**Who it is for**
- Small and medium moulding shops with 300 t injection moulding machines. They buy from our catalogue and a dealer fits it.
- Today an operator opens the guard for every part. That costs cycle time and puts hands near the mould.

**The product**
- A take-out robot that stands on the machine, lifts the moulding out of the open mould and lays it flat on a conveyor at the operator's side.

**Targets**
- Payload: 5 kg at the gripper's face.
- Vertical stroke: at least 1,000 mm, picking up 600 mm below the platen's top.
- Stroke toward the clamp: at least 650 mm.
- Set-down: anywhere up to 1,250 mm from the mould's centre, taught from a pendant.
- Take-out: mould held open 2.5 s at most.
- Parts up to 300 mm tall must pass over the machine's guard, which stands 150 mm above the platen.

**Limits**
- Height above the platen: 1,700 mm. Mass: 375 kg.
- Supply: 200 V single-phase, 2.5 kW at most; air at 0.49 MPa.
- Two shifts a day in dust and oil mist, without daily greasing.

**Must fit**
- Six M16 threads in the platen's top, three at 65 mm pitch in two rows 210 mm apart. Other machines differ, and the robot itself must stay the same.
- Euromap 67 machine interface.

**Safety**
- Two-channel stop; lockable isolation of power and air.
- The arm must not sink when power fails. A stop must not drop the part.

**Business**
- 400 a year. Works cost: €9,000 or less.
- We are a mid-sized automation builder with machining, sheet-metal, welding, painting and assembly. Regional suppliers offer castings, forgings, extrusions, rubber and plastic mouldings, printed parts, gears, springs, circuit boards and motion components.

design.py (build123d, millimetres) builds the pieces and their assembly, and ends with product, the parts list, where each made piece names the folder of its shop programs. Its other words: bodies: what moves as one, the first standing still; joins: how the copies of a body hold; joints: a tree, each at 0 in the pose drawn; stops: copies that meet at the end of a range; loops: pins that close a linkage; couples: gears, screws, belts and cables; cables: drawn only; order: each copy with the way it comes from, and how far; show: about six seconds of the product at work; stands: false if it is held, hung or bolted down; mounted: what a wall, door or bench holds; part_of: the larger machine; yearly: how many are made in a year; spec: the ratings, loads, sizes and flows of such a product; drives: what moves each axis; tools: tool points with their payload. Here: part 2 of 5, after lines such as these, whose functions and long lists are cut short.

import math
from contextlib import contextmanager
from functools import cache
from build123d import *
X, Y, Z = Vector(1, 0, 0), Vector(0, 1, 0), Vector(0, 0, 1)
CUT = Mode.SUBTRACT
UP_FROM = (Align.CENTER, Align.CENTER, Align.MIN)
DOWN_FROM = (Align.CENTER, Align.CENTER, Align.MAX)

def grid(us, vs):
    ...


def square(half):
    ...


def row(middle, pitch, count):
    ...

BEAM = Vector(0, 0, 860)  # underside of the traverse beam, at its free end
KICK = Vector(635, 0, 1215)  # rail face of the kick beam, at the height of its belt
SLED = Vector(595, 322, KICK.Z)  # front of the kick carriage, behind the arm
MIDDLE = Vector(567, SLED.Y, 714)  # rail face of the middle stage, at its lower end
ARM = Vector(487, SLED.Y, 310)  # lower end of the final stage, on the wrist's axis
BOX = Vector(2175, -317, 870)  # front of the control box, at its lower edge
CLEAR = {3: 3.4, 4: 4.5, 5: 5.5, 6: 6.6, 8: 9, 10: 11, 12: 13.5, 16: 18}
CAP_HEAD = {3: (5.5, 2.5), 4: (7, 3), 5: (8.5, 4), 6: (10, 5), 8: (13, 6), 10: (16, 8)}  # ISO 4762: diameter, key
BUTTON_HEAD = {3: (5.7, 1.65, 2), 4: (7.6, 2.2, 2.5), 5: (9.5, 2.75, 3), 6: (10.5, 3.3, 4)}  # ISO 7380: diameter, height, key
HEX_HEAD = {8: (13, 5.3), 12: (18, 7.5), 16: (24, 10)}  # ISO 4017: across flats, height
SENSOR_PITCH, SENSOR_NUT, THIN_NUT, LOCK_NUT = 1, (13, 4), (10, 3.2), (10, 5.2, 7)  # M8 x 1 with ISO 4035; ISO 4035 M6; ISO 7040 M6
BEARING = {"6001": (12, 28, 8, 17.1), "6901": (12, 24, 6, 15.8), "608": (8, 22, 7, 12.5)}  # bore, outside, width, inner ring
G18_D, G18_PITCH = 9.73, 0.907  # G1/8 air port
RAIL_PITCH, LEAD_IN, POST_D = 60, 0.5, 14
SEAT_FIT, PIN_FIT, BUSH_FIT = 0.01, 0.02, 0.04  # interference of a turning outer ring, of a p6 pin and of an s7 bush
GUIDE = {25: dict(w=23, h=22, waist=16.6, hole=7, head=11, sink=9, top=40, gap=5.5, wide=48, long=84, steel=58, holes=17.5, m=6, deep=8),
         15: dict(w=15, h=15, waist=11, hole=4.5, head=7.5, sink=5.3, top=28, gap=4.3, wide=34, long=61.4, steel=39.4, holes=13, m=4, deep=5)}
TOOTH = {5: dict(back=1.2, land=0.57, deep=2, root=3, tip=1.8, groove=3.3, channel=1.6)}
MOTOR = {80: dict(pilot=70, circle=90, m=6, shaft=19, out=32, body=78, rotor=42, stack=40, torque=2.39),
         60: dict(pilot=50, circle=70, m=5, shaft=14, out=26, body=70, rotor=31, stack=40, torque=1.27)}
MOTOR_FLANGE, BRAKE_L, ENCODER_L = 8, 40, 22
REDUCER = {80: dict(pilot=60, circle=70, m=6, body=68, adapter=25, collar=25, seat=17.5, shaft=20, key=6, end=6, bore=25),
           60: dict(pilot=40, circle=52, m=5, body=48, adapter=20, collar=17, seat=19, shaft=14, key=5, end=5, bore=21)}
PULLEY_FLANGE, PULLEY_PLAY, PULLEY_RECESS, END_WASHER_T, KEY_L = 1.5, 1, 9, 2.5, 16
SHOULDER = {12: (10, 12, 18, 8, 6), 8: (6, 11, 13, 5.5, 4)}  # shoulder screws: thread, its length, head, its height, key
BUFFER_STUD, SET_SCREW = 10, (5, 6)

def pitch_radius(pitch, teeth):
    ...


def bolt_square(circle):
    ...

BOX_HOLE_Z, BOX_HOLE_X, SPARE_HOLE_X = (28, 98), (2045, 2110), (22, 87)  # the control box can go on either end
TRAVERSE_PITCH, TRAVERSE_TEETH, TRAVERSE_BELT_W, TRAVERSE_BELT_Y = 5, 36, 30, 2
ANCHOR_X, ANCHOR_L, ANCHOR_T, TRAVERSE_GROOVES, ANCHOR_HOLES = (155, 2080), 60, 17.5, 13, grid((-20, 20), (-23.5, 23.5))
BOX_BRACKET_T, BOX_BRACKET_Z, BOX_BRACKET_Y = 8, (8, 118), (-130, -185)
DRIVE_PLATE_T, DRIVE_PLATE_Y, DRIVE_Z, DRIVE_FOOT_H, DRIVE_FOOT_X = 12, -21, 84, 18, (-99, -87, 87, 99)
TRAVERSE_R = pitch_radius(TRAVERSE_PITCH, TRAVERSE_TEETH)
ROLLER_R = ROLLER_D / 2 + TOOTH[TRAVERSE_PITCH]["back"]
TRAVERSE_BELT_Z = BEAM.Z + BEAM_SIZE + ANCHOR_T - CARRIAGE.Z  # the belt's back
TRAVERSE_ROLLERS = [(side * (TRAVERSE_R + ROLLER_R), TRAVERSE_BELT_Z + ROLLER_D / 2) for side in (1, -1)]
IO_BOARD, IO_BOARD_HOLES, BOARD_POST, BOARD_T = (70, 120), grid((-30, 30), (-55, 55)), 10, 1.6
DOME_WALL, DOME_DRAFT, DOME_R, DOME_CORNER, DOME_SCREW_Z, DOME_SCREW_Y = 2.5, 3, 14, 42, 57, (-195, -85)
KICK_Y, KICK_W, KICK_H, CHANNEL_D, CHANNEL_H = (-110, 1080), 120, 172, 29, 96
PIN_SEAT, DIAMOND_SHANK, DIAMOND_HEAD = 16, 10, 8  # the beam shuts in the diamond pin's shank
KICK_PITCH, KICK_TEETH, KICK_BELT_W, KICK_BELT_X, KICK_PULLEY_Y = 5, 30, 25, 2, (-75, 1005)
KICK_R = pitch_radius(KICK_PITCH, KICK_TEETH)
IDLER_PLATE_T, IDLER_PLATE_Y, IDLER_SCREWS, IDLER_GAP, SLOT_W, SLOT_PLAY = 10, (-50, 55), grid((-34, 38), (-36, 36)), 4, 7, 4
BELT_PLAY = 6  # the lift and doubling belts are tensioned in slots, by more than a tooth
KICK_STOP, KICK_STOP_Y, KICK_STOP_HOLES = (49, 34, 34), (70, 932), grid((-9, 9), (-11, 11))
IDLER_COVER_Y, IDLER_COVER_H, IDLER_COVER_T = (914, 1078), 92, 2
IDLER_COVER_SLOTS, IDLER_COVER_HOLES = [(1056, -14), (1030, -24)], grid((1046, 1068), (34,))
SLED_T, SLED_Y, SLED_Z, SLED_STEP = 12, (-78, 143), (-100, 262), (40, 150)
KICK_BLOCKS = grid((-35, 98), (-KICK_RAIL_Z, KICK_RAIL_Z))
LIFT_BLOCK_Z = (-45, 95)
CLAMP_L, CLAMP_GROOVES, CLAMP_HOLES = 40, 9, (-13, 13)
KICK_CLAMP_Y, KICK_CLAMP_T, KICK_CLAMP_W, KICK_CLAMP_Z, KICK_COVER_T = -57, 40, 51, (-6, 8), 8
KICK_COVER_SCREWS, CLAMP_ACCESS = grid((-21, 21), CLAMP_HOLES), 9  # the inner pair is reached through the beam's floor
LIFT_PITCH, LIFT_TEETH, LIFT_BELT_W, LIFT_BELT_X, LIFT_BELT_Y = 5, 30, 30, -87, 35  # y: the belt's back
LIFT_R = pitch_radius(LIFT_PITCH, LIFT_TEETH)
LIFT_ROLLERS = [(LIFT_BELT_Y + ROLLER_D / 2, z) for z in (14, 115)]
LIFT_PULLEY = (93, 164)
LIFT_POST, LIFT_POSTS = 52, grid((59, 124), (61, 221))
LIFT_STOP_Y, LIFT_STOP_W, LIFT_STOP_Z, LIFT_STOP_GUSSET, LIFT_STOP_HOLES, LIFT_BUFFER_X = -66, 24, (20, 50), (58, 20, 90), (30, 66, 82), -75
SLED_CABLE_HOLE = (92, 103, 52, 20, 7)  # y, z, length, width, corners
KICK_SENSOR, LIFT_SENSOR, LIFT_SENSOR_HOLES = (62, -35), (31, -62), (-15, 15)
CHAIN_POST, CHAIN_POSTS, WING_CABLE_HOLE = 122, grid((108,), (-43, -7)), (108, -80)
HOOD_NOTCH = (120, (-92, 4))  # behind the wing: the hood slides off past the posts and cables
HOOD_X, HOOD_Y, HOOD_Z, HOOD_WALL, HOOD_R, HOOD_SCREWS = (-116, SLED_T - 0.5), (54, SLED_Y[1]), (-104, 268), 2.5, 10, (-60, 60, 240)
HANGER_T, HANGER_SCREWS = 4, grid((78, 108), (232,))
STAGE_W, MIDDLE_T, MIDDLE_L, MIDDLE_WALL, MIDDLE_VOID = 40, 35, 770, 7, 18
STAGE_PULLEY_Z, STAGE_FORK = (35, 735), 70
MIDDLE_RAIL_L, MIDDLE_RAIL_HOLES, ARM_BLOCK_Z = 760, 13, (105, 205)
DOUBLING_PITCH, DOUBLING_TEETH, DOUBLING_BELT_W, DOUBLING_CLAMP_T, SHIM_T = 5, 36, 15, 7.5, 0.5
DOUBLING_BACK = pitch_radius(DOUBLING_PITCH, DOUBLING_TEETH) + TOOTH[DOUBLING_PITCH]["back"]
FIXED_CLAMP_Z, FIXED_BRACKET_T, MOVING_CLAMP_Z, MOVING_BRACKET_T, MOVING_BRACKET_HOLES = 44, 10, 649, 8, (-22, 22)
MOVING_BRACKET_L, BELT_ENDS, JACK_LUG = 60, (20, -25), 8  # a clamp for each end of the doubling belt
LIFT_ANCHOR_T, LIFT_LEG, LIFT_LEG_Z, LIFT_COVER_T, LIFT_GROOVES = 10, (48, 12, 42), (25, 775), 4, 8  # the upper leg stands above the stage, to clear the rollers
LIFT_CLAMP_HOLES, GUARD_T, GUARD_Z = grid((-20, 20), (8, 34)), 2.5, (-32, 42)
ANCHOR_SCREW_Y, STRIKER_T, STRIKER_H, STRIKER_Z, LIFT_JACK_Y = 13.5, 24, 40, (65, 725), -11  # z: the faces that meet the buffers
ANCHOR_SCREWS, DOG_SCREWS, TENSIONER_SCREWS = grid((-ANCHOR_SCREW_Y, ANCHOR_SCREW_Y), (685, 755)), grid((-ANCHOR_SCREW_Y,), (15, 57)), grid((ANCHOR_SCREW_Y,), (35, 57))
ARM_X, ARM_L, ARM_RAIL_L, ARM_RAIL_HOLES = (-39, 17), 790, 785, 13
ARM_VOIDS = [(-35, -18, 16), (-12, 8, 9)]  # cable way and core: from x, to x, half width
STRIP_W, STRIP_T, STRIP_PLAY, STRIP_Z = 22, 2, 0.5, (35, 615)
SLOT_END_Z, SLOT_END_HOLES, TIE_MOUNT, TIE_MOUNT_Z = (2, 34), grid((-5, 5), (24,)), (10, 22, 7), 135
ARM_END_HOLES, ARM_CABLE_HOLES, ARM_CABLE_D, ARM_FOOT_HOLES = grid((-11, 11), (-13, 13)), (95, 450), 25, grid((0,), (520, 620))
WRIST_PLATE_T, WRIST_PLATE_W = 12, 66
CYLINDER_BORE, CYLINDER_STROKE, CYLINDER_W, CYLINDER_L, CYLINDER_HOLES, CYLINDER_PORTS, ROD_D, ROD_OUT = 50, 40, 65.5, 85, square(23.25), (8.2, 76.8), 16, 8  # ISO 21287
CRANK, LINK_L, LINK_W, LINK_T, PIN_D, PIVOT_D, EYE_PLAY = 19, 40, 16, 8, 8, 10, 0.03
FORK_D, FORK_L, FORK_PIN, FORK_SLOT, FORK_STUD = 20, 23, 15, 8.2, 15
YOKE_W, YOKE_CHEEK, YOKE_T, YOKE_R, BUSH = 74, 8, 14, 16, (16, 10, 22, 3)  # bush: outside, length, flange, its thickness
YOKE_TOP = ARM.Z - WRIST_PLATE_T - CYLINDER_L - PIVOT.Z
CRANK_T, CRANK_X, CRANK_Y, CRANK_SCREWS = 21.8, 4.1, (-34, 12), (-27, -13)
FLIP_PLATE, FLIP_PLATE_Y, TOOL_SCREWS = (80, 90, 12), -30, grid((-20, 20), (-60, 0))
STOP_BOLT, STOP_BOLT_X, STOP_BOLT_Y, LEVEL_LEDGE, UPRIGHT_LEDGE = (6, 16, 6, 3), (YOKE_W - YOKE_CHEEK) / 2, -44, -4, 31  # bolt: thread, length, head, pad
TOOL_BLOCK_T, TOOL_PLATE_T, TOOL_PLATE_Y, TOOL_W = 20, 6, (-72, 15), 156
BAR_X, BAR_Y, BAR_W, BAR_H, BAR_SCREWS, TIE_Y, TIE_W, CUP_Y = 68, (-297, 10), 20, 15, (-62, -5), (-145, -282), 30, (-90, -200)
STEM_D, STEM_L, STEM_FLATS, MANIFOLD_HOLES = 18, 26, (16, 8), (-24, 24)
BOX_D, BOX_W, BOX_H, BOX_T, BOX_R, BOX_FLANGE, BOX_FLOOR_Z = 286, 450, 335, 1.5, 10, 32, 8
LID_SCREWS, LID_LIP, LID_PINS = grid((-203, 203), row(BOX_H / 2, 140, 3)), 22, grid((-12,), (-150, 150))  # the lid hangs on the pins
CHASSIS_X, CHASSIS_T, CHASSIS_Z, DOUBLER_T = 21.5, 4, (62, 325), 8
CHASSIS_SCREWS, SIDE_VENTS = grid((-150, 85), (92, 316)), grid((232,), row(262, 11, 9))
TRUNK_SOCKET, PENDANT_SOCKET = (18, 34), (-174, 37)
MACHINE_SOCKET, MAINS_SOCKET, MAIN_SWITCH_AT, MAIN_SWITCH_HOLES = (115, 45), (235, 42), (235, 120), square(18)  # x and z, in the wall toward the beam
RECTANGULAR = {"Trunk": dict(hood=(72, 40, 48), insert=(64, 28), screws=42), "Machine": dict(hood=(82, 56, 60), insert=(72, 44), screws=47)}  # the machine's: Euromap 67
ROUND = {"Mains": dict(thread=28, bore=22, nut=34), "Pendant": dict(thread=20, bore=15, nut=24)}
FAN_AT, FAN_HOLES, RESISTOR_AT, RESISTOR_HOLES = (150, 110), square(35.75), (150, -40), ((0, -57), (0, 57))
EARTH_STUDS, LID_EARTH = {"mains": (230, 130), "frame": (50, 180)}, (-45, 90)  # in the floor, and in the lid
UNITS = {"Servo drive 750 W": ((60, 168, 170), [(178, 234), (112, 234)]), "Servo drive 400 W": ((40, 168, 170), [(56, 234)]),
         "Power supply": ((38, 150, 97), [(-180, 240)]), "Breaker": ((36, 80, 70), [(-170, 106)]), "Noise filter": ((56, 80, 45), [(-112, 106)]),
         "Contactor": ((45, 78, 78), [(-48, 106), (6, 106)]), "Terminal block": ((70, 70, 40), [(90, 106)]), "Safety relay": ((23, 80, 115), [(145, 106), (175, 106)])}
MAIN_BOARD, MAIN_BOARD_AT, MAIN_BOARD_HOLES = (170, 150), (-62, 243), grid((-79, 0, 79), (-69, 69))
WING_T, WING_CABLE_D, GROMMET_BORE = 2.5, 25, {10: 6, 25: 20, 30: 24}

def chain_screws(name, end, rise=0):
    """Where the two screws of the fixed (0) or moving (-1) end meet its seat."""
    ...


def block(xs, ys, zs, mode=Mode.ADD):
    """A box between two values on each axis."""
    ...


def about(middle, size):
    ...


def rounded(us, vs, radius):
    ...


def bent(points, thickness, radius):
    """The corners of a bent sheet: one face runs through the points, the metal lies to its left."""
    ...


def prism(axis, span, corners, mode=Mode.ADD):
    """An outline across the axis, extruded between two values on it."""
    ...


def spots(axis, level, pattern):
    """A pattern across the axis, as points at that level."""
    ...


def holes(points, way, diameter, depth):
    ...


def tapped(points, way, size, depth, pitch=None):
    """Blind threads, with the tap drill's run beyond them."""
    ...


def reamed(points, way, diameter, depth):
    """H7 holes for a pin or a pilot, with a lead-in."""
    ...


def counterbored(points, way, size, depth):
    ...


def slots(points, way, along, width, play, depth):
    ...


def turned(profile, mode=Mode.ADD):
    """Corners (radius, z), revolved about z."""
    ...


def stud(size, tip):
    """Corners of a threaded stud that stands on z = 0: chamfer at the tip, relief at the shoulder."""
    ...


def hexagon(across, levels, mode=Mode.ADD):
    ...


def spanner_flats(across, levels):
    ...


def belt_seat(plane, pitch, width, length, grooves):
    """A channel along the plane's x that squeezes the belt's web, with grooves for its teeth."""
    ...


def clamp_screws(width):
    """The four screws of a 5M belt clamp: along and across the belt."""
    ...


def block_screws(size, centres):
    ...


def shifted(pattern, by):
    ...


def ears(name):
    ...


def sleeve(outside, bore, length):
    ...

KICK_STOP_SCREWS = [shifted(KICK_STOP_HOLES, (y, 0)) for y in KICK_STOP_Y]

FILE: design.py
def make_idler_plate():
    with BuildPart() as plate:
        prism(X, (-IDLER_PLATE_T, 0), rounded(IDLER_PLATE_Y, about(0, CHANNEL_H - 2), 5))
        holes([(0, 0, 0)], -X, 10, IDLER_PLATE_T)
        slots(spots(X, 0, IDLER_SCREWS), -X, Y, SLOT_W, 2 * SLOT_PLAY, IDLER_PLATE_T)
        tapped([(-IDLER_PLATE_T / 2, IDLER_PLATE_Y[1], 0)], -Y, 5, 18)
    return plate.part


def make_kick_stop():
    depth, length, height = KICK_STOP
    with BuildPart() as stop:
        block((-depth, 0), about(0, length), about(0, height))
        holes(spots(X, 0, KICK_STOP_HOLES), -X, CLEAR[5], depth)
        tapped([(KICK_BELT_X - CHANNEL_D, length / 2, 0)], -Y, 8, 13)
    return stop.part


def make_idler_cover():
    with BuildPart() as cover:
        prism(X, (-IDLER_COVER_T, 0), rounded(IDLER_COVER_Y, about(0, IDLER_COVER_H), 4))
        holes(spots(X, 0, KICK_STOP_SCREWS[1] + IDLER_COVER_HOLES), -X, CLEAR[5], IDLER_COVER_T)
        slots(spots(X, 0, IDLER_COVER_SLOTS), -X, Y, 7, 20, IDLER_COVER_T)  # they show where the idler is set
    return cover.part


# ---- Kick carriage ----
KICK_BELT_Z = -KICK_R - TOOTH[KICK_PITCH]["back"]  # back of the lower run
KICK_BELT_REACH, KICK_SEAT = KICK.X + KICK_BELT_X - SLED.X, Plane(Vector(), Y, -Z)
KICK_CLAMP_SCREWS = shifted(grid(CLAMP_HOLES, KICK_CLAMP_Z), (KICK_CLAMP_Y, 0))
DOUBLING_X = MIDDLE.X - MIDDLE_T / 2
FIXED_BRACKET_SCREWS = [(DOUBLING_BACK + FIXED_BRACKET_T / 2, FIXED_CLAMP_Z + z) for z in (-12, 12)]
LIFT_STOP_SCREWS = grid((LIFT_STOP_Y,), LIFT_STOP_HOLES)
LIFT_BLOCK_SCREWS = block_screws(15, grid((0,), LIFT_BLOCK_Z))
LIFT_SENSOR_SCREWS = shifted(grid((0,), LIFT_SENSOR_HOLES), LIFT_SENSOR)


def make_kick_carriage():
    (y0, y1), (z0, z1), (step_y, step_z) = SLED_Y, SLED_Z, SLED_STEP
    y, z, length, width, radius = SLED_CABLE_HOLE
    with BuildPart() as plate:
        prism(X, (0, SLED_T), [(y0, z0, 6), (y1, z0, 6), (y1, z1, 8), (step_y, z1, 6), (step_y, step_z, 10), (-25, step_z, 6), (y0, step_z - 55, 6)])
        holes(spots(X, 0, [LIFT_PULLEY]), X, 83, SLED_T)
        prism(X, (0, SLED_T), rounded(about(y, length), about(z, width), radius), CUT)
        holes(spots(X, 0, block_screws(15, KICK_BLOCKS)), X, CLEAR[4], SLED_T)
        counterbored(spots(X, SLED_T, LIFT_BLOCK_SCREWS), -X, 4, SLED_T)
        counterbored(spots(X, SLED_T, LIFT_STOP_SCREWS + CHAIN_POSTS), -X, 6, SLED_T)
        holes(spots(X, 0, KICK_CLAMP_SCREWS), X, CLEAR[6], SLED_T)
        holes(spots(X, 0, FIXED_BRACKET_SCREWS), X, CLEAR[5], SLED_T)
        holes(spots(X, 0, LIFT_POSTS), X, 6, SLED_T)
        holes(spots(X, 0, HANGER_SCREWS), X, 5, SLED_T)
        holes(spots(X, 0, LIFT_SENSOR_SCREWS), X, 4, SLED_T)
        holes(spots(X, 0, [KICK_SENSOR]), X, 8, SLED_T)
        tapped(spots(Y, y1, grid((SLED_T / 2,), HOOD_SCREWS)), -Y, 4, 9)
    return plate.part


def make_kick_clamp():
    """It stands between the belt's runs and meets the buffers; x and z from the back of the lower run."""
    face = SLED_T - KICK_BELT_REACH
    with BuildPart() as clamp:
        block((face, KICK_CLAMP_W / 2), about(0, CLAMP_L), (0, KICK_CLAMP_T))
        belt_seat(KICK_SEAT, KICK_PITCH, KICK_BELT_W, CLAMP_L, CLAMP_GROOVES)
        tapped(spots(Z, 0, KICK_COVER_SCREWS), Z, 4, 10)
        tapped(spots(X, face, shifted(KICK_CLAMP_SCREWS, (-KICK_CLAMP_Y, -KICK_BELT_Z))), X, 6, 15)
    return clamp.part


def make_kick_clamp_cover():
    with BuildPart() as cover:
        prism(Z, (-KICK_COVER_T, 0), rounded(about(0, KICK_CLAMP_W), about(0, CLAMP_L), 2))
        holes(spots(Z, 0, KICK_COVER_SCREWS), -Z, CLEAR[4], KICK_COVER_T)
    return cover.part


def make_doubling_clamp():
    with BuildPart() as clamp:
        Box(CLAMP_L, DOUBLING_BELT_W + 19, DOUBLING_CLAMP_T, align=DOWN_FROM)
        belt_seat(Plane.XY, DOUBLING_PITCH, DOUBLING_BELT_W, CLAMP_L, CLAMP_GROOVES)
        holes(spots(Z, 0, clamp_screws(DOUBLING_BELT_W)), -Z, 4, DOUBLING_CLAMP_T)
    return clamp.part


def make_fixed_bracket():
    reach = DOUBLING_X - SLED.X
    with BuildPart() as bracket:
        block((reach - 19, 0), (0, FIXED_BRACKET_T), about(0, CLAMP_L))
        counterbored([(reach + x, FIXED_BRACKET_T, z) for z, x in clamp_screws(DOUBLING_BELT_W)], -Y, 4, FIXED_BRACKET_T)
        tapped([(0, FIXED_BRACKET_T / 2, z - FIXED_CLAMP_Z) for _, z in FIXED_BRACKET_SCREWS], -X, 5, 11)
    return bracket.part


def make_lift_drive_plate():
    edge, lane, far = LIFT_ROLLERS[0][0] - 10, LIFT_PULLEY[0] - 43, LIFT_PULLEY[0] + 43
    low, high = LIFT_ROLLERS[0][1] - 12, LIFT_POSTS[-1][1] + 11
    with BuildPart() as plate:
        prism(X, (-DRIVE_PLATE_T, 0), [(edge, low, 6), (lane + 25, low, 6), (far, LIFT_POSTS[0][1] - 12, 6), (far, high, 8), (lane, high, 8),
                                       (lane, LIFT_ROLLERS[1][1] + 20), (edge, LIFT_ROLLERS[1][1] + 10)])
        reamed(spots(X, 0, [LIFT_PULLEY]), -X, REDUCER[80]["pilot"], DRIVE_PLATE_T)
        holes(spots(X, 0, LIFT_POSTS + shifted(bolt_square(REDUCER[80]["circle"]), LIFT_PULLEY)), -X, CLEAR[6], DRIVE_PLATE_T)
        holes(spots(X, 0, LIFT_ROLLERS), -X, 10, DRIVE_PLATE_T)
    return plate.part


def make_lift_post():
    return sleeve(POST_D, CLEAR[6], LIFT_POST)


def make_lift_stop():
    (low, high), (reach, back, top), tip = LIFT_STOP_Z, LIFT_STOP_GUSSET, LIFT_BUFFER_X - 13
    with BuildPart() as stop:
        prism(Y, about(0, LIFT_STOP_W), [(0, low), (0, top), (-back, top), (-reach, high, 8), (tip, high), (tip, low)])
        tapped(spots(X, 0, grid((0,), LIFT_STOP_HOLES)), -X, 6, 13)
        holes([(LIFT_BUFFER_X, 0, low)], Z, 6, high - low)
    return stop.part


def make_chain_post():
    with BuildPart() as post:
        Cylinder(POST_D / 2, CHAIN_POST, align=UP_FROM)
        chamfer(post.edges().filter_by(GeomType.CIRCLE), 0.5)
        tapped([(0, 0, 0)], Z, 6, 13)
        tapped([(0, 0, CHAIN_POST)], -Z, 5, 12)
    return post.part


@cache
def hood_form(inset, near=HOOD_Y[0], back=HOOD_X[1]):
    """The hood as a solid, so far inside its skin; it is drawn along y, over a longer tool."""
    face, depth = HOOD_Y[1] + HOOD_WALL - inset, HOOD_Y[1] - HOOD_Y[0] + 60
    with BuildPart() as form:
        with BuildSketch(Plane.XZ.offset(-face)):
            with Locations((HOOD_X[0] + inset, HOOD_Z[0] + inset)):
                Rectangle(HOOD_X[1] - HOOD_X[0] + 80, HOOD_Z[1] - HOOD_Z[0] - 2 * inset, align=Align.MIN)
        extrude(amount=depth, taper=-DOME_DRAFT)
        fillet([e for e in form.edges() if e.center().Y > face - depth + 1], HOOD_R - inset)
        block((-300, back), (near, 300), (-300, 400), Mode.INTERSECT)
    return form.part


def make_hood():
    with BuildPart() as hood:
        add(hood_form(0))
        add(hood_form(HOOD_WALL, HOOD_Y[0] - 5, HOOD_X[1] + 5), mode=CUT)
        holes(spots(Y, HOOD_Y[1], grid((SLED_T / 2,), HOOD_SCREWS)), Y, 5, HOOD_WALL)
        prism(X, about(HOOD_X[0], 12), rounded((HOOD_Y[0] - 10, HOOD_NOTCH[0]), HOOD_NOTCH[1], 6), CUT)
    return hood.part


def make_kick_chain_arm():
    seats = [p - SLED for p in chain_screws("Kick chain", -1)]
    top, reach, wide = seats[0].Z + HANGER_T, seats[0].X + 45, (HANGER_SCREWS[0][0] - 14, HANGER_SCREWS[1][0] + 14)
    with BuildPart() as arm:
        prism(Y, wide, bent([(SLED_T + 30, top), (SLED_T, top), (SLED_T, HANGER_SCREWS[0][1] - 12)], HANGER_T, HANGER_T))
        prism(Z, (top - HANGER_T, top), [(SLED_T + 30, wide[0]), (reach - 75, seats[0].Y - 14, 6), (reach, seats[0].Y - 14, 6), (reach, wide[0] - 4, 6), (SLED_T + 30, wide[1])])
        holes(spots(X, SLED_T, HANGER_SCREWS), X, CLEAR[5], HANGER_T)
        holes(seats, Z, CLEAR[5], HANGER_T)
    return arm.part


def chain_wing(seats, web, across, zs, side):
    """A black sheet angle: its web lies on the face x = web, its wing reaches out behind a chain's end."""
    y, tip = seats[0].Y + side * WING_T, min(p.X for p in seats) - 16
    line = [(tip, y), (web, y), (web, across)]
    with BuildPart() as wing:
        prism(Z, zs, bent(line if side < 0 else line[::-1], WING_T, WING_T))
        prism(Y, about(y, 3 * WING_T), [(tip, zs[0]), (tip + 45, zs[0]), (tip, zs[0] + 50)], CUT)
        holes(seats, Y * side, CLEAR[5], WING_T)
    return wing.part


def make_fixed_wing():
    with BuildPart() as wing:
        add(chain_wing([p - SLED for p in chain_screws("Lift chain", 0)], -CHAIN_POST, HOOD_Y[0] + 2, (-125, 25), 1))
        holes(spots(X, -CHAIN_POST, CHAIN_POSTS), -X, CLEAR[5], WING_T)
        holes(spots(X, -CHAIN_POST, [WING_CABLE_HOLE]), -X, WING_CABLE_D, WING_T)
    return wing.part


def make_moving_wing():
    with BuildPart() as wing:
        add(chain_wing([p - ARM for p in chain_screws("Lift chain", -1)], ARM_X[0], STAGE_W / 2, (470, 640), -1))
        holes(spots(X, ARM_X[0], ARM_FOOT_HOLES), -X, CLEAR[4], WING_T)
    return wing.part


# ---- Telescopic arm ----
MIDDLE_RAIL_SCREWS = grid((0,), row(MIDDLE_L / 2, RAIL_PITCH, MIDDLE_RAIL_HOLES))
ARM_RAIL_SCREWS = grid((0,), row(ARM_L / 2, RAIL_PITCH, ARM_RAIL_HOLES))
ARM_BLOCK_SCREWS = block_screws(15, grid((0,), ARM_BLOCK_Z))


def make_middle_stage():
    inside = (MIDDLE_WALL - MIDDLE_T, -MIDDLE_WALL)
    with BuildPart() as stage:
        block((-MIDDLE_T, 0), about(0, STAGE_W), (0, MIDDLE_L))
        block(inside, about(0, MIDDLE_VOID), (0, MIDDLE_L), CUT)
        for end in (0, MIDDLE_L):
            prism(Y, about(0, STAGE_W), rounded(inside, about(end, 2 * STAGE_FORK), 5.5), CUT)
        reamed(spots(X, 0, grid((0,), STAGE_PULLEY_Z)), -X, PIN_D, MIDDLE_T)
        holes(spots(X, 0, MIDDLE_RAIL_SCREWS), -X, 4, MIDDLE_WALL)
        counterbored(spots(X, 0, ARM_BLOCK_SCREWS), -X, 4, MIDDLE_T)
        holes(spots(X, -MIDDLE_T, ANCHOR_SCREWS[1::2] + DOG_SCREWS + TENSIONER_SCREWS), X, 6, MIDDLE_WALL)
        tapped(spots(X, -MIDDLE_T, ANCHOR_SCREWS[::2]), X, 6, 13)
    return stage.part


# The anchor, the dog and the tensioner lie on the middle stage's front; x from that face
LEG_BACK, LEG_STEP, STRIKER_Y = LIFT_BELT_Y - LIFT_LEG[1], LIFT_BELT_Y - 5, (LIFT_STOP_Y - LIFT_STOP_W / 2, -STAGE_W / 2 - 2)
DOG_FOOT = DOG_SCREWS[0][1] - 10


def lift_seat(z):
    return Plane((-LIFT_LEG[0] / 2, LIFT_BELT_Y, z + LIFT_LEG[2] / 2), Z, Y)


def belt_leg(z):
    """A leg that grips eight teeth of the lift belt."""
    length, thick, height = LIFT_LEG
    block((-length, 0), (LEG_BACK, LIFT_BELT_Y), (z, z + height))
    belt_seat(lift_seat(z), LIFT_PITCH, LIFT_BELT_W, height, LIFT_GROOVES)
    holes(spots(Y, LIFT_BELT_Y, shifted(LIFT_CLAMP_HOLES[:2], (-length / 2, z))), -Y, 4, thick)
    tapped(spots(Y, LIFT_BELT_Y, shifted(LIFT_CLAMP_HOLES[2:], (-length / 2, z))), -Y, 4, 10)


def make_lift_anchor():
    """The belt's upper end, and the arm that lands on the buffer."""
    half, low, face, top = STAGE_W / 2, ANCHOR_SCREWS[0][1] - 10, STRIKER_Z[1], LIFT_LEG_Z[1] + LIFT_LEG[2]
    with BuildPart() as anchor:
        prism(X, (-LIFT_ANCHOR_T, 0), [(STRIKER_Y[0], face), (-half, face, 8), (-half, low), (half, low), (half, face - 5, 8), (LEG_STEP, face + 10), (LEG_STEP, top), (12, top),
                                       (-8, face + STRIKER_H, 8), (STRIKER_Y[0], face + STRIKER_H)])
        block((-STRIKER_T, 0), STRIKER_Y, (face, face + STRIKER_H))
        block((-LIFT_LEG[0], 0), (LEG_BACK, LEG_STEP), (face + 20, top))
        belt_leg(LIFT_LEG_Z[1])
        holes(spots(X, 0, ANCHOR_SCREWS), -X, CLEAR[6], LIFT_ANCHOR_T)
    return anchor.part


def make_lift_dog():
    """It meets the buffer at the top of the stroke, and bears the tensioner's jack screw."""
    face, edge = STRIKER_Z[0], STRIKER_Y[1] - 2
    with BuildPart() as dog:
        prism(X, (-LIFT_ANCHOR_T, 0), [(STRIKER_Y[0], face), (STRIKER_Y[0], face - STRIKER_H), (edge, face - STRIKER_H, 8), (edge, DOG_FOOT), (-4, DOG_FOOT), (-4, face)])
        block((-STRIKER_T, 0), STRIKER_Y, (face - STRIKER_H, face))
        counterbored(spots(X, -LIFT_ANCHOR_T, DOG_SCREWS[:1]), X, 6, LIFT_ANCHOR_T)  # the wrist rises over this one
        holes(spots(X, 0, DOG_SCREWS[1:]), -X, CLEAR[6], LIFT_ANCHOR_T)
    return dog.part


def make_lift_tensioner():
    """The belt's lower end, on which the arm hangs; a jack screw draws it down its slots."""
    lug, top, tip = DOG_FOOT - BELT_PLAY / 2 - 1, LIFT_LEG_Z[0] + LIFT_LEG[2], LIFT_JACK_Y - 6
    with BuildPart() as tensioner:
        prism(X, (-LIFT_ANCHOR_T, 0), [(tip, lug - 11), (LEG_STEP, lug - 11), (LEG_STEP, top), (1, top), (1, lug, 7.5), (tip, lug)])
        belt_leg(LIFT_LEG_Z[0])
        slots(spots(X, 0, TENSIONER_SCREWS), -X, Z, CLEAR[6], BELT_PLAY, LIFT_ANCHOR_T)
        holes([(-LIFT_ANCHOR_T / 2, LIFT_JACK_Y, lug + 0.1)], -Z, 5, 12)
    return tensioner.part


def make_anchor_cover():
    length, _, height = LIFT_LEG
    with BuildPart() as cover:
        prism(Y, (0, LIFT_COVER_T), rounded(about(0, length + 4), (0, height), 2))
        holes(spots(Y, 0, LIFT_CLAMP_HOLES), Y, CLEAR[4], LIFT_COVER_T)
    return cover.part


def make_guard():
    left, right, face = -LIFT_LEG[0] / 2 - 8, MIDDLE_T + LIFT_LEG[0] / 2, GUARD_T
    with BuildPart() as guard:
        prism(Z, GUARD_Z, bent([(right, -17), (right, face), (left, face), (left, -10)], GUARD_T, GUARD_T))
        block((left - 1, left + 2 * GUARD_T + 1), (-11, face), (GUARD_Z[0], 0), CUT)  # room for the wrist
        holes(spots(Y, 0, LIFT_CLAMP_HOLES), Y, CLEAR[4], GUARD_T)
    return guard.part


def make_final_stage():
    with BuildPart() as stage:
        block(ARM_X, about(0, STAGE_W), (0, ARM_L))
        for x0, x1, half in ARM_VOIDS:
            block((x0, x1), (-half, half), (0, ARM_L), CUT)
        for side in (-1, 1):
            block(about(0, STRIP_W), (side * STAGE_W / 2, side * (STAGE_W / 2 - STRIP_T)), (0, ARM_L), CUT)
        wall = ARM_VOIDS[0][0] - ARM_X[0]
        holes(spots(X, ARM_X[1], ARM_RAIL_SCREWS), -X, 4, ARM_X[1] - ARM_VOIDS[1][1])
        holes(spots(X, ARM_X[0], grid((0,), ARM_CABLE_HOLES)), X, ARM_CABLE_D, wall)
        holes(spots(X, ARM_X[0], ARM_FOOT_HOLES + [(0, TIE_MOUNT_Z)]), X, 4, wall)
        for side in (-1, 1):
            holes(spots(Y, side * (STAGE_W / 2 - STRIP_T), SLOT_END_HOLES), Y * -side, 3, STAGE_W / 2 - STRIP_T - ARM_VOIDS[1][2])
        holes([(-2, -STAGE_W / 2, MOVING_CLAMP_Z + z) for z in MOVING_BRACKET_HOLES], Y, 6, STAGE_W / 2 - ARM_VOIDS[1][2])
        tapped(spots(Z, 0, ARM_END_HOLES), Z, 5, 16)
    return stage.part


def make_slot_cover():
    with BuildPart() as strip:
        Box(STRIP_W - STRIP_PLAY, STRIP_T, STRIP_Z[1] - STRIP_Z[0], align=UP_FROM)
    return strip.part


def make_slot_end():
    with BuildPart() as end:
        block(about(0, STRIP_W - STRIP_PLAY), about(0, STRIP_T), SLOT_END_Z)
        holes(spots(Y, -STRIP_T / 2, SLOT_END_HOLES), Y, CLEAR[3], STRIP_T)
    return end.part


def make_moving_bracket():
    reach, face = DOUBLING_X - ARM.X, -DOUBLING_BACK - MOVING_BRACKET_T
    root, half, (near, far), top, low = (1 - STRIP_W) / 2, MOVING_BRACKET_L / 2, about(reach, DOUBLING_BELT_W + 19), BELT_ENDS[0] + CLAMP_L / 2 + JACK_LUG, BELT_ENDS[1] - CLAMP_L / 2
    upper, lower = [[(reach + x, face, end + z) for z, x in clamp_screws(DOUBLING_BELT_W)] for end in BELT_ENDS]
    with BuildPart() as bracket:
        prism(Y, (face, -DOUBLING_BACK), [(root, -half), (near, -half, 8), (near, low), (far, low), (far, top), (near, top), (near, half, 8), (root, half)])
        block(about(0, STRIP_W - 1), (face, STRIP_T - STAGE_W / 2), (-half, half))
        holes(lower, Y, CLEAR[4], MOVING_BRACKET_T)
        slots(upper, Y, Z, CLEAR[4], BELT_PLAY, MOVING_BRACKET_T)  # two jack screws push the upper clamp down, to tension the belt
        holes([(x, face + MOVING_BRACKET_T / 2, top) for x, _, _ in upper[2:]], -Z, 4, top - upper[2][2] - BELT_PLAY / 2)
        holes([(-2, face, z) for z in MOVING_BRACKET_HOLES], Y, CLEAR[6], 25)
    return bracket.part


# ---- Wrist and tool ----
def make_wrist_plate():
    with BuildPart() as plate:
        prism(Z, (-WRIST_PLATE_T, 0), rounded((ARM_X[0], WRIST_PLATE_W / 2), about(0, WRIST_PLATE_W), 4))
        counterbored(spots(Z, -WRIST_PLATE_T, ARM_END_HOLES), Z, 5, WRIST_PLATE_T)
        holes(spots(Z, 0, CYLINDER_HOLES), -Z, 6, WRIST_PLATE_T)
    return plate.part


def make_wrist_yoke():
    back, front, inner = -CRANK - WRIST_PLATE_W / 2, WRIST_PLATE_W / 2 - CRANK, YOKE_W / 2 - YOKE_CHEEK
    with BuildPart() as yoke:
        prism(X, about(0, YOKE_W), [(back, YOKE_TOP), (back, LEVEL_LEDGE), (-24, LEVEL_LEDGE, 10), (-12, -YOKE_R, 10), (YOKE_R, -YOKE_R, YOKE_R - 1), (YOKE_R, 5, 10),
                                    (9, UPRIGHT_LEDGE, 9.5), (2 * YOKE_R, UPRIGHT_LEDGE), (2 * YOKE_R, UPRIGHT_LEDGE + 10), (front, YOKE_TOP - YOKE_T - 6, 10), (front, YOKE_TOP)])
        block((-inner, inner), (back, 2 * YOKE_R), (-YOKE_R, YOKE_TOP - YOKE_T), CUT)
        holes([(-YOKE_W / 2, 0, 0)], X, BUSH[0], YOKE_W)
        holes(spots(Z, YOKE_TOP, shifted(CYLINDER_HOLES, (0, -CRANK))), -Z, CLEAR[6], YOKE_T)
        holes([(0, -CRANK, YOKE_TOP)], -Z, FORK_D + 4, YOKE_T)
    return yoke.part


def make_rod_fork():
    with BuildPart() as fork:
        turned([*stud(10, -FORK_STUD), (FORK_D / 2, 0), (FORK_D / 2, FORK_L - 0.5), (FORK_D / 2 - 0.5, FORK_L), (0, FORK_L)])
        block(about(0, FORK_SLOT), about(0, FORK_D), (FORK_PIN - LINK_W / 2 - 2, FORK_L), CUT)
        holes([(-FORK_D / 2, 0, FORK_PIN)], X, PIN_D, FORK_D)
    return fork.part


def make_flip_link():
    with BuildPart() as link:
        with BuildSketch():
            SlotCenterToCenter(LINK_L, LINK_W)
        extrude(amount=LINK_T / 2, both=True)
        reamed(spots(Z, LINK_T / 2, grid(about(0, LINK_L), (0,))), -Z, PIN_D + EYE_PLAY, LINK_T)
    return link.part


def make_flip_crank():
    back, front = CRANK_Y
    with BuildPart() as crank:
        prism(X, (0, CRANK_T), [(back, -CRANK), (front, -CRANK), (front, 8, 10), (-15, 31, 8), (back, 31, 8)])
        holes([(CRANK_T / 2, front, 0)], -Y, SET_SCREW[0], front)
        holes([(CRANK_T / 2, back, CRANK)], Y, SET_SCREW[0], -CRANK - back)
        reamed([(CRANK_T, 0, 0)], -X, PIVOT_D, CRANK_T)
        reamed([(CRANK_T, -CRANK, CRANK)], -X, PIN_D, CRANK_T)
        tapped([(CRANK_T / 2, y, -CRANK) for y in CRANK_SCREWS], Z, 6, 12)
    return crank.part


CRANK_SCREW_HOLES, FLIP_PLATE_FRONT = grid(about(0, 2 * CRANK_X + CRANK_T), CRANK_SCREWS), FLIP_PLATE_Y + FLIP_PLATE[1] / 2


def make_flip_plate():
    width, length, thick = FLIP_PLATE
    with BuildPart() as plate:
        prism(Z, (0, thick), rounded(about(0, width), about(FLIP_PLATE_Y, length), 2))
        counterbored(spots(Z, 0, CRANK_SCREW_HOLES), Z, 6, thick)
        holes(spots(Z, 0, TOOL_SCREWS + [(STOP_BOLT_X, STOP_BOLT_Y)]), Z, 6, thick)
        tapped([(STOP_BOLT_X, FLIP_PLATE_FRONT, thick / 2)], -Y, 6, 13)
    return plate.part


def make_tool_block():
    with BuildPart() as spacer:
        prism(Z, (-TOOL_BLOCK_T, 0), rounded(about(0, FLIP_PLATE[0]), about(FLIP_PLATE_Y, FLIP_PLATE[0]), 6))
        holes(spots(Z, 0, TOOL_SCREWS), -Z, CLEAR[6], TOOL_BLOCK_T)
        holes([(0, FLIP_PLATE_Y, 0)], -Z, 50, TOOL_BLOCK_T)
    return spacer.part


def make_tool_plate():
    with BuildPart() as plate:
        prism(Z, (0, TOOL_PLATE_T), rounded(about(0, TOOL_W), TOOL_PLATE_Y, 6))
        holes(spots(Z, 0, TOOL_SCREWS), Z, CLEAR[6], TOOL_PLATE_T)
        holes(spots(Z, 0, grid((-BAR_X, BAR_X), BAR_SCREWS)), Z, CLEAR[5], TOOL_PLATE_T)
        holes([(0, FLIP_PLATE_Y, 0)], Z, 50, TOOL_PLATE_T)
    return plate.part


def make_tool_bar():
    with BuildPart() as bar:
        block(about(0, BAR_W), BAR_Y, (-BAR_H, 0))
        holes(spots(Z, 0, grid((0,), BAR_SCREWS + TIE_Y)), -Z, 5, BAR_H)
        holes(spots(Z, 0, grid((0,), CUP_Y)), -Z, 10, BAR_H)
    return bar.part


def make_tool_tie():
    with BuildPart() as tie:
        prism(Z, (0, TOOL_PLATE_T), rounded(about(0, TOOL_W), about(0, TIE_W), 4))
        holes(spots(Z, 0, grid((-BAR_X, BAR_X), (0,))), Z, CLEAR[5], TOOL_PLATE_T)
        holes(spots(Z, 0, grid(MANIFOLD_HOLES, (0,))), Z, 4, TOOL_PLATE_T)
    return tie.part


def make_cup_stem():
    top = BAR_H + 1
    with BuildPart() as stem:
        turned([*stud(10, top), (STEM_D / 2, 0), (STEM_D / 2, 0.5 - STEM_L), (STEM_D / 2 - 0.5, -STEM_L), (0, -STEM_L)])
        spanner_flats(STEM_FLATS[0], (-STEM_L, STEM_FLATS[1] - STEM_L))
        tapped([(0, 0, -STEM_L)], Z, G18_D, 9, G18_PITCH)
        holes([(0, 0, top)], -Z, 5, 7)
        Hole(2.1)
    return stem.part

# ---- Control box ----
BOX_BOLTS = [(y - BOX.Y, z + BEAM.Z - BOX.Z) for y, z in grid(BOX_BRACKET_Y, BOX_HOLE_Z)]
TRUNK_SCREWS, MACHINE_SCREWS = [shifted(grid(about(0, 2 * RECTANGULAR[name]["screws"]), (0,)), point) for name, point in (("Trunk", TRUNK_SOCKET), ("Machine", MACHINE_SOCKET))]
UNIT_SCREWS = [hole for name in UNITS for hole in ears(name)]


def make_box_shell():
    half, lip = BOX_W / 2, BOX_W / 2 - BOX_FLANGE
    with BuildPart() as shell:
        prism(Z, (0, BOX_H - BOX_T), bent([(BOX_D, lip), (BOX_D, half), (0, half), (0, -half), (BOX_D, -half), (BOX_D, -lip)], BOX_T, BOX_R - BOX_T))
        holes(spots(X, 0, BOX_BOLTS), X, CLEAR[8], BOX_T)
        holes(spots(X, 0, TRUNK_SCREWS + CHASSIS_SCREWS), X, CLEAR[4], BOX_T)
        holes(spots(X, 0, [PENDANT_SOCKET]), X, ROUND["Pendant"]["thread"] + 0.2, BOX_T)
        holes(spots(Y, half, MACHINE_SCREWS + shifted(MAIN_SWITCH_HOLES, MAIN_SWITCH_AT)), -Y, CLEAR[4], BOX_T)
        holes(spots(Y, half, [MAINS_SOCKET]), -Y, ROUND["Mains"]["thread"] + 0.2, BOX_T)
        holes(spots(Y, half, [MAIN_SWITCH_AT]), -Y, 10, BOX_T)
        for name, axis, span, point in (("Trunk", X, (0, BOX_T), TRUNK_SOCKET), ("Machine", Y, (half - BOX_T, half), MACHINE_SOCKET)):
            prism(axis, span, rounded(*[about(middle, size + 2) for middle, size in zip(point, RECTANGULAR[name]["insert"])], 2), CUT)
        slots(spots(Y, -half, SIDE_VENTS), Y, X, 4, 56, BOX_T)
        holes(spots(X, BOX_D, LID_SCREWS), -X, 5.4, BOX_T)
    return shell.part


def make_box_roof():
    with BuildPart() as roof:
        prism(Z, (0, BOX_T), rounded((0, BOX_D), about(0, BOX_W), BOX_R))
        block((BOX_D - BOX_T, BOX_D), about(0, BOX_W), (0, BOX_T), CUT)  # room for the bend of the lid's lip
        holes(spots(Z, 0, shifted(LID_PINS, (BOX_D, 0))), Z, 4, BOX_T)
    return roof.part


def make_box_floor():
    with BuildPart() as floor:
        prism(Z, (0, BOX_T), rounded((BOX_T, BOX_D - BOX_T), about(0, BOX_W - 2 * BOX_T), BOX_R - BOX_T))
        holes(spots(Z, 0, shifted(FAN_HOLES, FAN_AT) + shifted(RESISTOR_HOLES, RESISTOR_AT) + list(EARTH_STUDS.values())), Z, CLEAR[4], BOX_T)
        for y in row(0, 9, 7):
            slots([(FAN_AT[0], FAN_AT[1] + y, 0)], Z, X, 5, round(2 * math.sqrt(35 ** 2 - y ** 2)) - 5, BOX_T)
    return floor.part


def make_box_lid():
    with BuildPart() as lid:
        prism(Y, about(0, BOX_W - 2 * BOX_R), bent([(-LID_LIP, BOX_H), (0, BOX_H), (0, 0)], BOX_T, BOX_T))
        holes(spots(X, 0, LID_SCREWS), X, CLEAR[4] + 0.5, BOX_T)
        holes(spots(X, 0, [LID_EARTH]), X, CLEAR[4], BOX_T)
        holes(spots(Z, BOX_H, LID_PINS), Z, 6, BOX_T)
        slots(spots(X, 0, grid(row(0, 80, 4), row(BOX_H - 55, 11, 5))), X, Y, 4, 56, BOX_T)  # air outlet
    return lid.part


def make_box_doubler():
    ys, zs = [y for y, _ in BOX_BOLTS], [z for _, z in BOX_BOLTS]
    with BuildPart() as doubler:
        prism(X, (0, DOUBLER_T), rounded((min(ys) - 40, max(ys) + 20), (BOX_FLOOR_Z + BOX_T, max(zs) + 70), 5))
        holes(spots(X, 0, BOX_BOLTS), X, 8, DOUBLER_T)
    return doubler.part


def make_chassis():
    half = BOX_W / 2 - BOX_T
    with BuildPart() as chassis:
        prism(Z, CHASSIS_Z, bent([(30, half), (0, half), (0, -half), (30, -half)], CHASSIS_T, CHASSIS_T))
        holes(spots(X, 0, UNIT_SCREWS + CHASSIS_SCREWS), X, 4, CHASSIS_T)
        holes(spots(X, 0, shifted(MAIN_BOARD_HOLES, MAIN_BOARD_AT)), X, 3, CHASSIS_T)
    return chassis.part


def bare_board(size, pattern):
    with BuildPart() as board:
        Box(*size, BOARD_T, align=UP_FROM)
        with Locations(*pattern):
            Hole(1.6)
    return board.part


def make_controller_board():
    return bare_board(MAIN_BOARD, MAIN_BOARD_HOLES)


def make_valve_board():
    return bare_board(IO_BOARD, IO_BOARD_HOLES)


# ---- Bought parts: fasteners; a screw's head bears on z = 0 ----
def shank(size, length):
    return [(0, -length), (size * 0.4, -length), (size / 2, size * 0.1 - length), (size / 2, 0)]


def make_cap_screw(size, length):
    head, key = CAP_HEAD[size]
    with BuildPart() as screw:
        turned(shank(size, length) + [(head / 2, 0), (head / 2, size * 0.9), (head / 2 - size * 0.1, size), (0, size)])
        hexagon(key, (size * 0.45, size), CUT)
    return screw.part


def make_button_screw(size, length):
    head, height, key = BUTTON_HEAD[size]
    with BuildPart() as screw:
        turned(shank(size, length) + [(head / 2, 0), (head / 2, height * 0.2), (head * 0.36, height, height * 0.7), (0, height)])
        hexagon(key, (height * 0.35, height), CUT)
    return screw.part


def make_hex_bolt(size, length):
    across, height = HEX_HEAD[size]
    with BuildPart() as bolt:
        turned(shank(size, length) + [(0, 0)])
        hexagon(across, (0, height))
    return bolt.part


def make_shoulder_screw(diameter, length):
    size, threaded, head, height, key = SHOULDER[diameter]
    top = length + height
    with BuildPart() as screw:
        turned(shank(size, threaded) + [(diameter / 2, 0), (diameter / 2, length), (head / 2, length), (head / 2, top - 0.7), (head / 2 - 0.7, top), (0, top)])
        hexagon(key, (top - 0.6 * height, top), CUT)
    return screw.part


def make_set_screw(size, length):
    with BuildPart() as screw:
        turned(shank(size, length) + [(0, 0)])
        hexagon(size / 2, (-0.4 * length, 0), CUT)
    return screw.part


def make_nut(size, across, height, collar=0):
    with BuildPart() as nut:
        hexagon(across, (0, height))
        if collar:
            Cylinder(across * 0.45, collar, align=UP_FROM)  # holds the nylon ring
        Hole(size / 2)
    return nut.part


def make_ring(bore, outside, thickness):
    with BuildPart() as ring:
        Cylinder(outside / 2, thickness, align=UP_FROM)
        Hole(bore / 2)
    return ring.part


def make_clinch_nut():
    with BuildPart() as nut:
        turned([(2, -0.9), (2.7, -0.9), (2.7, 0), (3.95, 0), (3.95, 2), (2, 2)])
    return nut.part


def make_dowel(size, length):
    with BuildPart() as dowel:  # ground to m6 for an H7 hole, and drawn at its nominal size
        Cylinder(size / 2, length, align=UP_FROM)
        chamfer(dowel.edges().filter_by(GeomType.CIRCLE), size / 10)
    return dowel.part


def make_diamond_pin():
    """A pin with a press-fit shank, whose head is relieved on two sides, so that it locates only along x."""
    shoulder, top, r = PIN_SEAT - 0.2, PIN_SEAT + DIAMOND_HEAD, PIN_D / 2
    with BuildPart() as pin:
        add(make_dowel(PIN_D, top))
        add(make_dowel(DIAMOND_SHANK + PIN_FIT, shoulder))
        for side in (-1, 1):
            prism(Z, (shoulder, top), [(-r, side * 0.3), (0, side * r * 0.7), (r, side * 0.3), (r, side * PIN_D), (-r, side * PIN_D)], CUT)
    return pin.part


def make_standoff():
    with BuildPart() as standoff:
        turned(shank(3, 6) + [(0, 0)])
        hexagon(5.5, (0, BOARD_POST))
        holes([(0, 0, BOARD_POST)], -Z, 3, 6)
    return standoff.part


def make_key(frame):
    """DIN 6885 A, where it lies on the reducer's shaft; z from the pulley's seat."""
    unit = REDUCER[frame]
    with BuildPart() as key:
        with BuildSketch(Plane((unit["shaft"] / 2 - unit["key"] / 2 - 0.5, 0, 2 + KEY_L / 2), Z, X)):
            SlotOverall(KEY_L, unit["key"])
        extrude(amount=unit["key"])
    return key.part


def make_buffer(diameter, height, thread):
    with BuildPart() as buffer:
        turned(shank(thread, BUFFER_STUD) + [(diameter / 2, 0), (diameter / 2, height, 2), (0, height)])
    return buffer.part


def make_stop_bolt():
    size, length, head, pad = STOP_BOLT
    with BuildPart() as bolt:
        turned(shank(size, length) + [(4, 0), (4, head + pad, 1), (0, head + pad)])
        hexagon(THIN_NUT[0], (0, head - 2))
    return bolt.part


def make_clinch_stud():
    with BuildPart() as pin:
        turned([(0, 0), (2.1, 0), (2.1, BOX_T), (2, BOX_T), (2, 7.5), (1.55, 8), (0, 8)])  # its ribs bite into the sheet
    return pin.part


# ---- Bought parts: bearings and guides ----
def make_inner_ring(name):
    bore, _, width, ring = BEARING[name]
    return make_ring(bore, ring, width)


def make_outer_ring(name):
    _, outside, width, ring = BEARING[name]
    return make_ring(ring + 0.1, outside, width)


def make_bush():
    outside, length, flange, thick = BUSH
    bore, seat = PIVOT_D / 2 + 0.02, (outside + BUSH_FIT) / 2
    with BuildPart() as bush:
        turned([(bore, thick - length), (seat - 0.4, thick - length), (seat, thick - length + 0.4), (seat, 0), (flange / 2, 0), (flange / 2, thick), (bore, thick)])
    return bush.part


def rail_section(size, play=0):
    guide = GUIDE[size]
    w, waist, h = guide["w"] / 2 + play, guide["waist"] / 2 + play, guide["h"]
    half = [(w, -play), (w, 0.25 * h + play), (waist, 0.42 * h + play), (waist, 0.62 * h - play), (w, 0.78 * h - play), (w, h + play)]
    return half + [(-y, z) for y, z in half[::-1]]


def make_rail(size, length, count):
    guide = GUIDE[size]
    with BuildPart() as rail:
        prism(X, about(0, length), rail_section(size))
        points = spots(Z, guide["h"], grid(row(0, RAIL_PITCH, count), (0,)))
        holes(points, -Z, guide["hole"], guide["h"])
        holes(points, -Z, guide["head"], guide["sink"])
    return rail.part


def make_guide_block(size):
    guide = GUIDE[size]
    with BuildPart() as runner:
        block(about(0, guide["steel"]), about(0, guide["wide"]), (guide["gap"], guide["top"]))
        prism(X, about(0, guide["long"]), rounded(about(0, guide["wide"] - 1), (guide["gap"], guide["top"] - 1), 1.5))  # end caps with wipers
        prism(X, about(0, guide["long"]), rail_section(size, 0.03), CUT)
        holes(spots(Z, guide["top"], square(guide["holes"])), -Z, guide["m"], guide["deep"])
    return runner.part


# ---- Bought parts: belts and pulleys ----
# A belt's wheels are (u, v, pitch radius), negative for a roller on its back; the teeth lie to the left of its way.
# The traverse and the lift belt are each one open length, drawn as a straight run and a bight that travels with its rollers
# The doubling belt is open too, with an end in each clamp on the final stage; it is drawn closed
TRAVERSE_LINE, TRAVERSE_GRIP = TRAVERSE_BELT_Z - TOOTH[TRAVERSE_PITCH]["back"], (ANCHOR_L - TRAVERSE_PITCH) / 2
LIFT_LINE = LIFT_BELT_Y - TOOTH[LIFT_PITCH]["back"]
DOUBLING_R = pitch_radius(DOUBLING_PITCH, DOUBLING_TEETH)
BELTS = {"Traverse belt": (TRAVERSE_PITCH, TRAVERSE_BELT_W, [(ANCHOR_X[1] + TRAVERSE_GRIP, 0, 0), (ANCHOR_X[0] - TRAVERSE_GRIP, 0, 0)]),
         "Traverse belt bight": (TRAVERSE_PITCH, TRAVERSE_BELT_W, [(TRAVERSE_ROLLERS[0][0] + 4, TRAVERSE_LINE, 0), (*TRAVERSE_ROLLERS[0], -ROLLER_R), (0, DRIVE_Z, TRAVERSE_R),
                                                                   (*TRAVERSE_ROLLERS[1], -ROLLER_R), (TRAVERSE_ROLLERS[1][0] - 4, TRAVERSE_LINE, 0)]),
         "Kick belt": (KICK_PITCH, KICK_BELT_W, [(KICK_PULLEY_Y[k], 0, KICK_R) for k in (0, 1, 0)]),
         "Lift belt": (LIFT_PITCH, LIFT_BELT_W, [(0, LIFT_LEG_Z[0] + 1, 0), (0, LIFT_LEG_Z[1] + LIFT_LEG[2] - 1, 0)]),
         "Lift belt bight": (LIFT_PITCH, LIFT_BELT_W, [(LIFT_LINE, LIFT_ROLLERS[0][1] - 4, 0), (*LIFT_ROLLERS[0], -ROLLER_R), (*LIFT_PULLEY, LIFT_R),
                                                       (*LIFT_ROLLERS[1], -ROLLER_R), (LIFT_LINE, LIFT_ROLLERS[1][1] + 4, 0)]),
         "Doubling belt": (DOUBLING_PITCH, DOUBLING_BELT_W, [(0, STAGE_PULLEY_Z[k], DOUBLING_R) for k in (0, 1, 0)])}


def belt_line(wheels, inward):
    """Straights and arcs round the wheels, so far from the pitch line toward the teeth."""
    runs = []
    for (u0, v0, r0), (u1, v1, r1) in zip(wheels, wheels[1:]):
        span = Vector(u1 - u0, v1 - v0)
        left = span.normalized().rotate(Axis.Z, 90 - math.degrees(math.asin((r1 - r0) / span.length)))
        runs.append(Edge.make_line(Vector(u0, v0) - left * (r0 - inward), Vector(u1, v1) - left * (r1 - inward)))
    edges = []
    for run, after in zip(runs, runs[1:] + [runs[0] if wheels[0] == wheels[-1] else None]):
        edges += [run, Edge.make_tangent_arc(run @ 1, run % 1, after @ 0)] if after else [run]
    return edges


@cache
def belt_teeth(name):
    """A plane at each tooth, x along the belt."""
    pitch, _, wheels = BELTS[name]
    along, planes = 0 if wheels[0] == wheels[-1] else pitch / 2, []
    for edge in belt_line(wheels, 0):
        while along < edge.length - 1e-6:
            planes.append(Plane(edge @ (along / edge.length), edge % (along / edge.length), Z))
            along += pitch
        along = max(along - edge.length, 0)
    return planes if wheels[0] == wheels[-1] or along <= pitch / 2 + 1e-6 else planes[:-1]


def groove_toward(name, wheel):
    """The way from a pulley's centre to a tooth that lies in it, in the belt's plane."""
    centre = Vector(BELTS[name][2][wheel][:2])
    return min((tooth.origin - centre for tooth in belt_teeth(name)), key=lambda way: way.length).normalized()


def make_belt(name):
    pitch, width, wheels = BELTS[name]
    tooth = TOOTH[pitch]
    back, land = belt_line(wheels, -tooth["back"]), belt_line(wheels, tooth["land"])
    flank = [(tooth["root"] / 2, tooth["land"]), (tooth["tip"] / 2, tooth["land"] + tooth["deep"])]
    teeth = [plane.from_local_coords(corner) for plane in belt_teeth(name) for corner in [(-u, v) for u, v in flank] + flank[::-1]]
    with BuildPart() as belt:
        with BuildSketch(Plane.XY.offset(-width / 2)):
            if wheels[0] == wheels[-1]:
                add(Face(Wire(back), [Wire.make_polygon(teeth)]))
            else:
                add(Face(Wire(back + Wire.make_polygon([back[0] @ 0, land[0] @ 0, *teeth, land[-1] @ 1, back[-1] @ 1], close=False).edges())))
            if name.endswith("bight"):  # it rises from the back of the straight run
                split(bisect_by=Plane(back[0] @ 0, z_dir=(back[0] % 0).cross(Z)).offset(0.02))
        extrude(amount=width, dir=Z)
    return belt.part


def pulley_width(belt_width):
    return belt_width + 2 * (PULLEY_PLAY + PULLEY_FLANGE)


def toothed_wheel(pitch, teeth, belt_width):
    tooth, radius, width = TOOTH[pitch], pitch_radius(pitch, teeth), pulley_width(belt_width)
    with BuildSketch(Plane.XY.offset(PULLEY_FLANGE)) as section:
        Circle(radius - tooth["land"])
        with PolarLocations(radius - tooth["land"], teeth):
            SlotOverall(2 * tooth["deep"] + 1, tooth["groove"], mode=CUT)
    extrude(section.sketch, amount=width - 2 * PULLEY_FLANGE)
    with Locations((0, 0, 0), (0, 0, width - PULLEY_FLANGE)):
        Cylinder(min(round(radius) + 3, 29.5), PULLEY_FLANGE, align=UP_FROM)
    return width


def make_drive_pulley(pitch, teeth, belt_width, frame):
    unit = REDUCER[frame]
    with BuildPart() as pulley:
        width = toothed_wheel(pitch, teeth, belt_width)
        Hole(unit["shaft"] / 2)
        holes([(0, 0, width)], -Z, unit["shaft"] + 8, PULLEY_RECESS)
        block((0, unit["shaft"] / 2 + unit["key"] / 2 - 0.2), about(0, unit["key"]), (0, width), CUT)
    return pulley.part


def make_idler_pulley(pitch, teeth, belt_width, bearing, shoulder):
    outside = BEARING[bearing][1] - SEAT_FIT
    with BuildPart() as pulley:
        width = toothed_wheel(pitch, teeth, belt_width)
        Hole(outside / 2 - 2)
        holes([(0, 0, 0)], Z, outside, shoulder[0])
        holes([(0, 0, width)], -Z, outside, width - shoulder[1])
    return pulley.part


# ---- Bought parts: servo motors and reducers; z from each one's mounting face, toward its shaft ----
# Their gear teeth and bearings are left undrawn
def cut_square(size, corner):
    half = size / 2
    return [(half, corner - half), (half, half - corner), (half - corner, half), (corner - half, half), (-half, half - corner), (-half, corner - half), (corner - half, -half), (half - corner, -half)]


def motor_end(frame, brake):
    return -MOTOR[frame]["body"] - (BRAKE_L if brake else 0)


def stack_span(frame):
    return about(-MOTOR[frame]["body"] / 2, MOTOR[frame]["stack"])


def motor_plugs(frame, brake):
    """Where the power and the encoder lead leave their plugs, both toward +x."""
    return [Vector(frame / 2 + 14, 0, -MOTOR[frame]["body"] + 16), Vector(frame * 0.4 + 14, 0, motor_end(frame, brake) - ENCODER_L / 2)]


def make_motor_housing(frame, brake):
    motor, end = MOTOR[frame], motor_end(frame, brake)
    with BuildPart() as housing:
        prism(Z, (-MOTOR_FLANGE, 0), cut_square(frame, frame / 16))
        prism(Z, (end, -MOTOR_FLANGE), cut_square(frame, frame * 0.3))
        Cylinder(motor["pilot"] / 2, 3, align=UP_FROM)
        block((frame / 2 - 2, motor_plugs(frame, brake)[0].X), about(0, 20), about(motor_plugs(frame, brake)[0].Z, 20))
        holes(spots(Z, 0, bolt_square(motor["circle"])), -Z, CLEAR[motor["m"]], MOTOR_FLANGE)
        holes([(0, 0, 3)], -Z, motor["shaft"] + 1.1, 3 - end)
        holes([(0, 0, -MOTOR_FLANGE)], -Z, frame - 10, motor["body"] - 2 * MOTOR_FLANGE)
        if brake:
            holes([(0, 0, -motor["body"])], -Z, frame - 10, BRAKE_L - 6)
    return housing.part


def make_motor_stator(frame):
    motor, (low, high) = MOTOR[frame], stack_span(frame)
    bore, outside = motor["rotor"] / 2 + 0.5, frame / 2 - 5
    with BuildPart() as stator:
        turned([(bore, low), (bore + 2, low - 6), (outside - 3, low - 6), (outside, low), (outside, high), (outside - 3, high + 6), (bore + 2, high + 6), (bore, high)])
    return stator.part


def make_motor_rotor(frame, brake):
    motor, (low, high), end = MOTOR[frame], stack_span(frame), motor_end(frame, brake)
    shaft, magnets, front, rear = motor["shaft"] / 2, motor["rotor"] / 2, -MOTOR_FLANGE - 0.05, MOTOR_FLANGE - motor["body"] + 0.05
    with BuildPart() as rotor:
        turned([(0, motor["out"]), (shaft - 0.5, motor["out"]), (shaft, motor["out"] - 0.5), (shaft, 3), (shaft + 0.5, 3), (shaft + 0.5, front), (shaft + 3, front), (shaft + 3, high), (magnets, high),
                (magnets, low), (shaft + 3, low), (shaft + 3, rear), (shaft + 0.5, rear), (shaft + 0.5, end), (4, end), (4, end - 8), (15, end - 8), (15, end - 9), (0, end - 9)])  # ends in the encoder's disc
        if brake:
            with Locations((0, 0, -motor["body"] - 2)):
                Cylinder(frame / 2 - 10, 4, align=DOWN_FROM)  # brake disc
    return rotor.part


def make_motor_brake(frame):
    top = -MOTOR[frame]["body"] - 6.2
    with BuildPart() as brake:
        turned([(12, top), (frame / 2 - 5, top), (frame / 2 - 5, motor_end(frame, True) + 6), (12, motor_end(frame, True) + 6)])
    return brake.part


def make_motor_encoder(frame, brake):
    end, radius, plug = motor_end(frame, brake), frame * 0.4, motor_plugs(frame, brake)[1]
    with BuildPart() as encoder:
        turned([(radius - 2, end), (radius, end), (radius, end - ENCODER_L, 3), (0, end - ENCODER_L), (0, end - ENCODER_L + 2), (radius - 2, end - ENCODER_L + 2),
                (radius - 2, end - 12), (5, end - 12), (5, end - 10.4), (radius - 2, end - 10.4)])  # cap and reading board
        block((radius - 1.9, plug.X), about(0, 16), about(plug.Z, 14))
    return encoder.part


def reducer_length(frame):
    return REDUCER[frame]["body"] + REDUCER[frame]["adapter"]


def make_reducer_housing(frame):
    unit, motor, end = REDUCER[frame], MOTOR[frame], -reducer_length(frame)
    with BuildPart() as housing:
        turned([(0, 3), (unit["pilot"] / 2 - 0.5, 3), (unit["pilot"] / 2, 2.5), (unit["pilot"] / 2, 0), (frame / 2, 0), (frame / 2, -unit["body"]), (0, -unit["body"])])
        prism(Z, (end, -unit["body"]), cut_square(frame, frame / 16))
        holes([(0, 0, 3)], -Z, unit["collar"] + 0.1, 17)
        holes([(0, 0, -14)], -Z, frame * 0.75, unit["body"] - 30)
        holes([(0, 0, end)], Z, 12, -end - 14)
        holes([(0, 0, end)], Z, unit["bore"] + 6.1, unit["adapter"] + 12)
        holes([(0, 0, end)], Z, motor["pilot"], 3.5)
        holes(spots(Z, 0, bolt_square(unit["circle"])), -Z, unit["m"], 12)
        holes(spots(Z, end, bolt_square(motor["circle"])), Z, motor["m"], 15)
    return housing.part


def shaft_end(frame):
    return REDUCER[frame]["seat"] + pulley_width(TRAVERSE_BELT_W if frame == 80 else KICK_BELT_W) - PULLEY_RECESS - 0.5
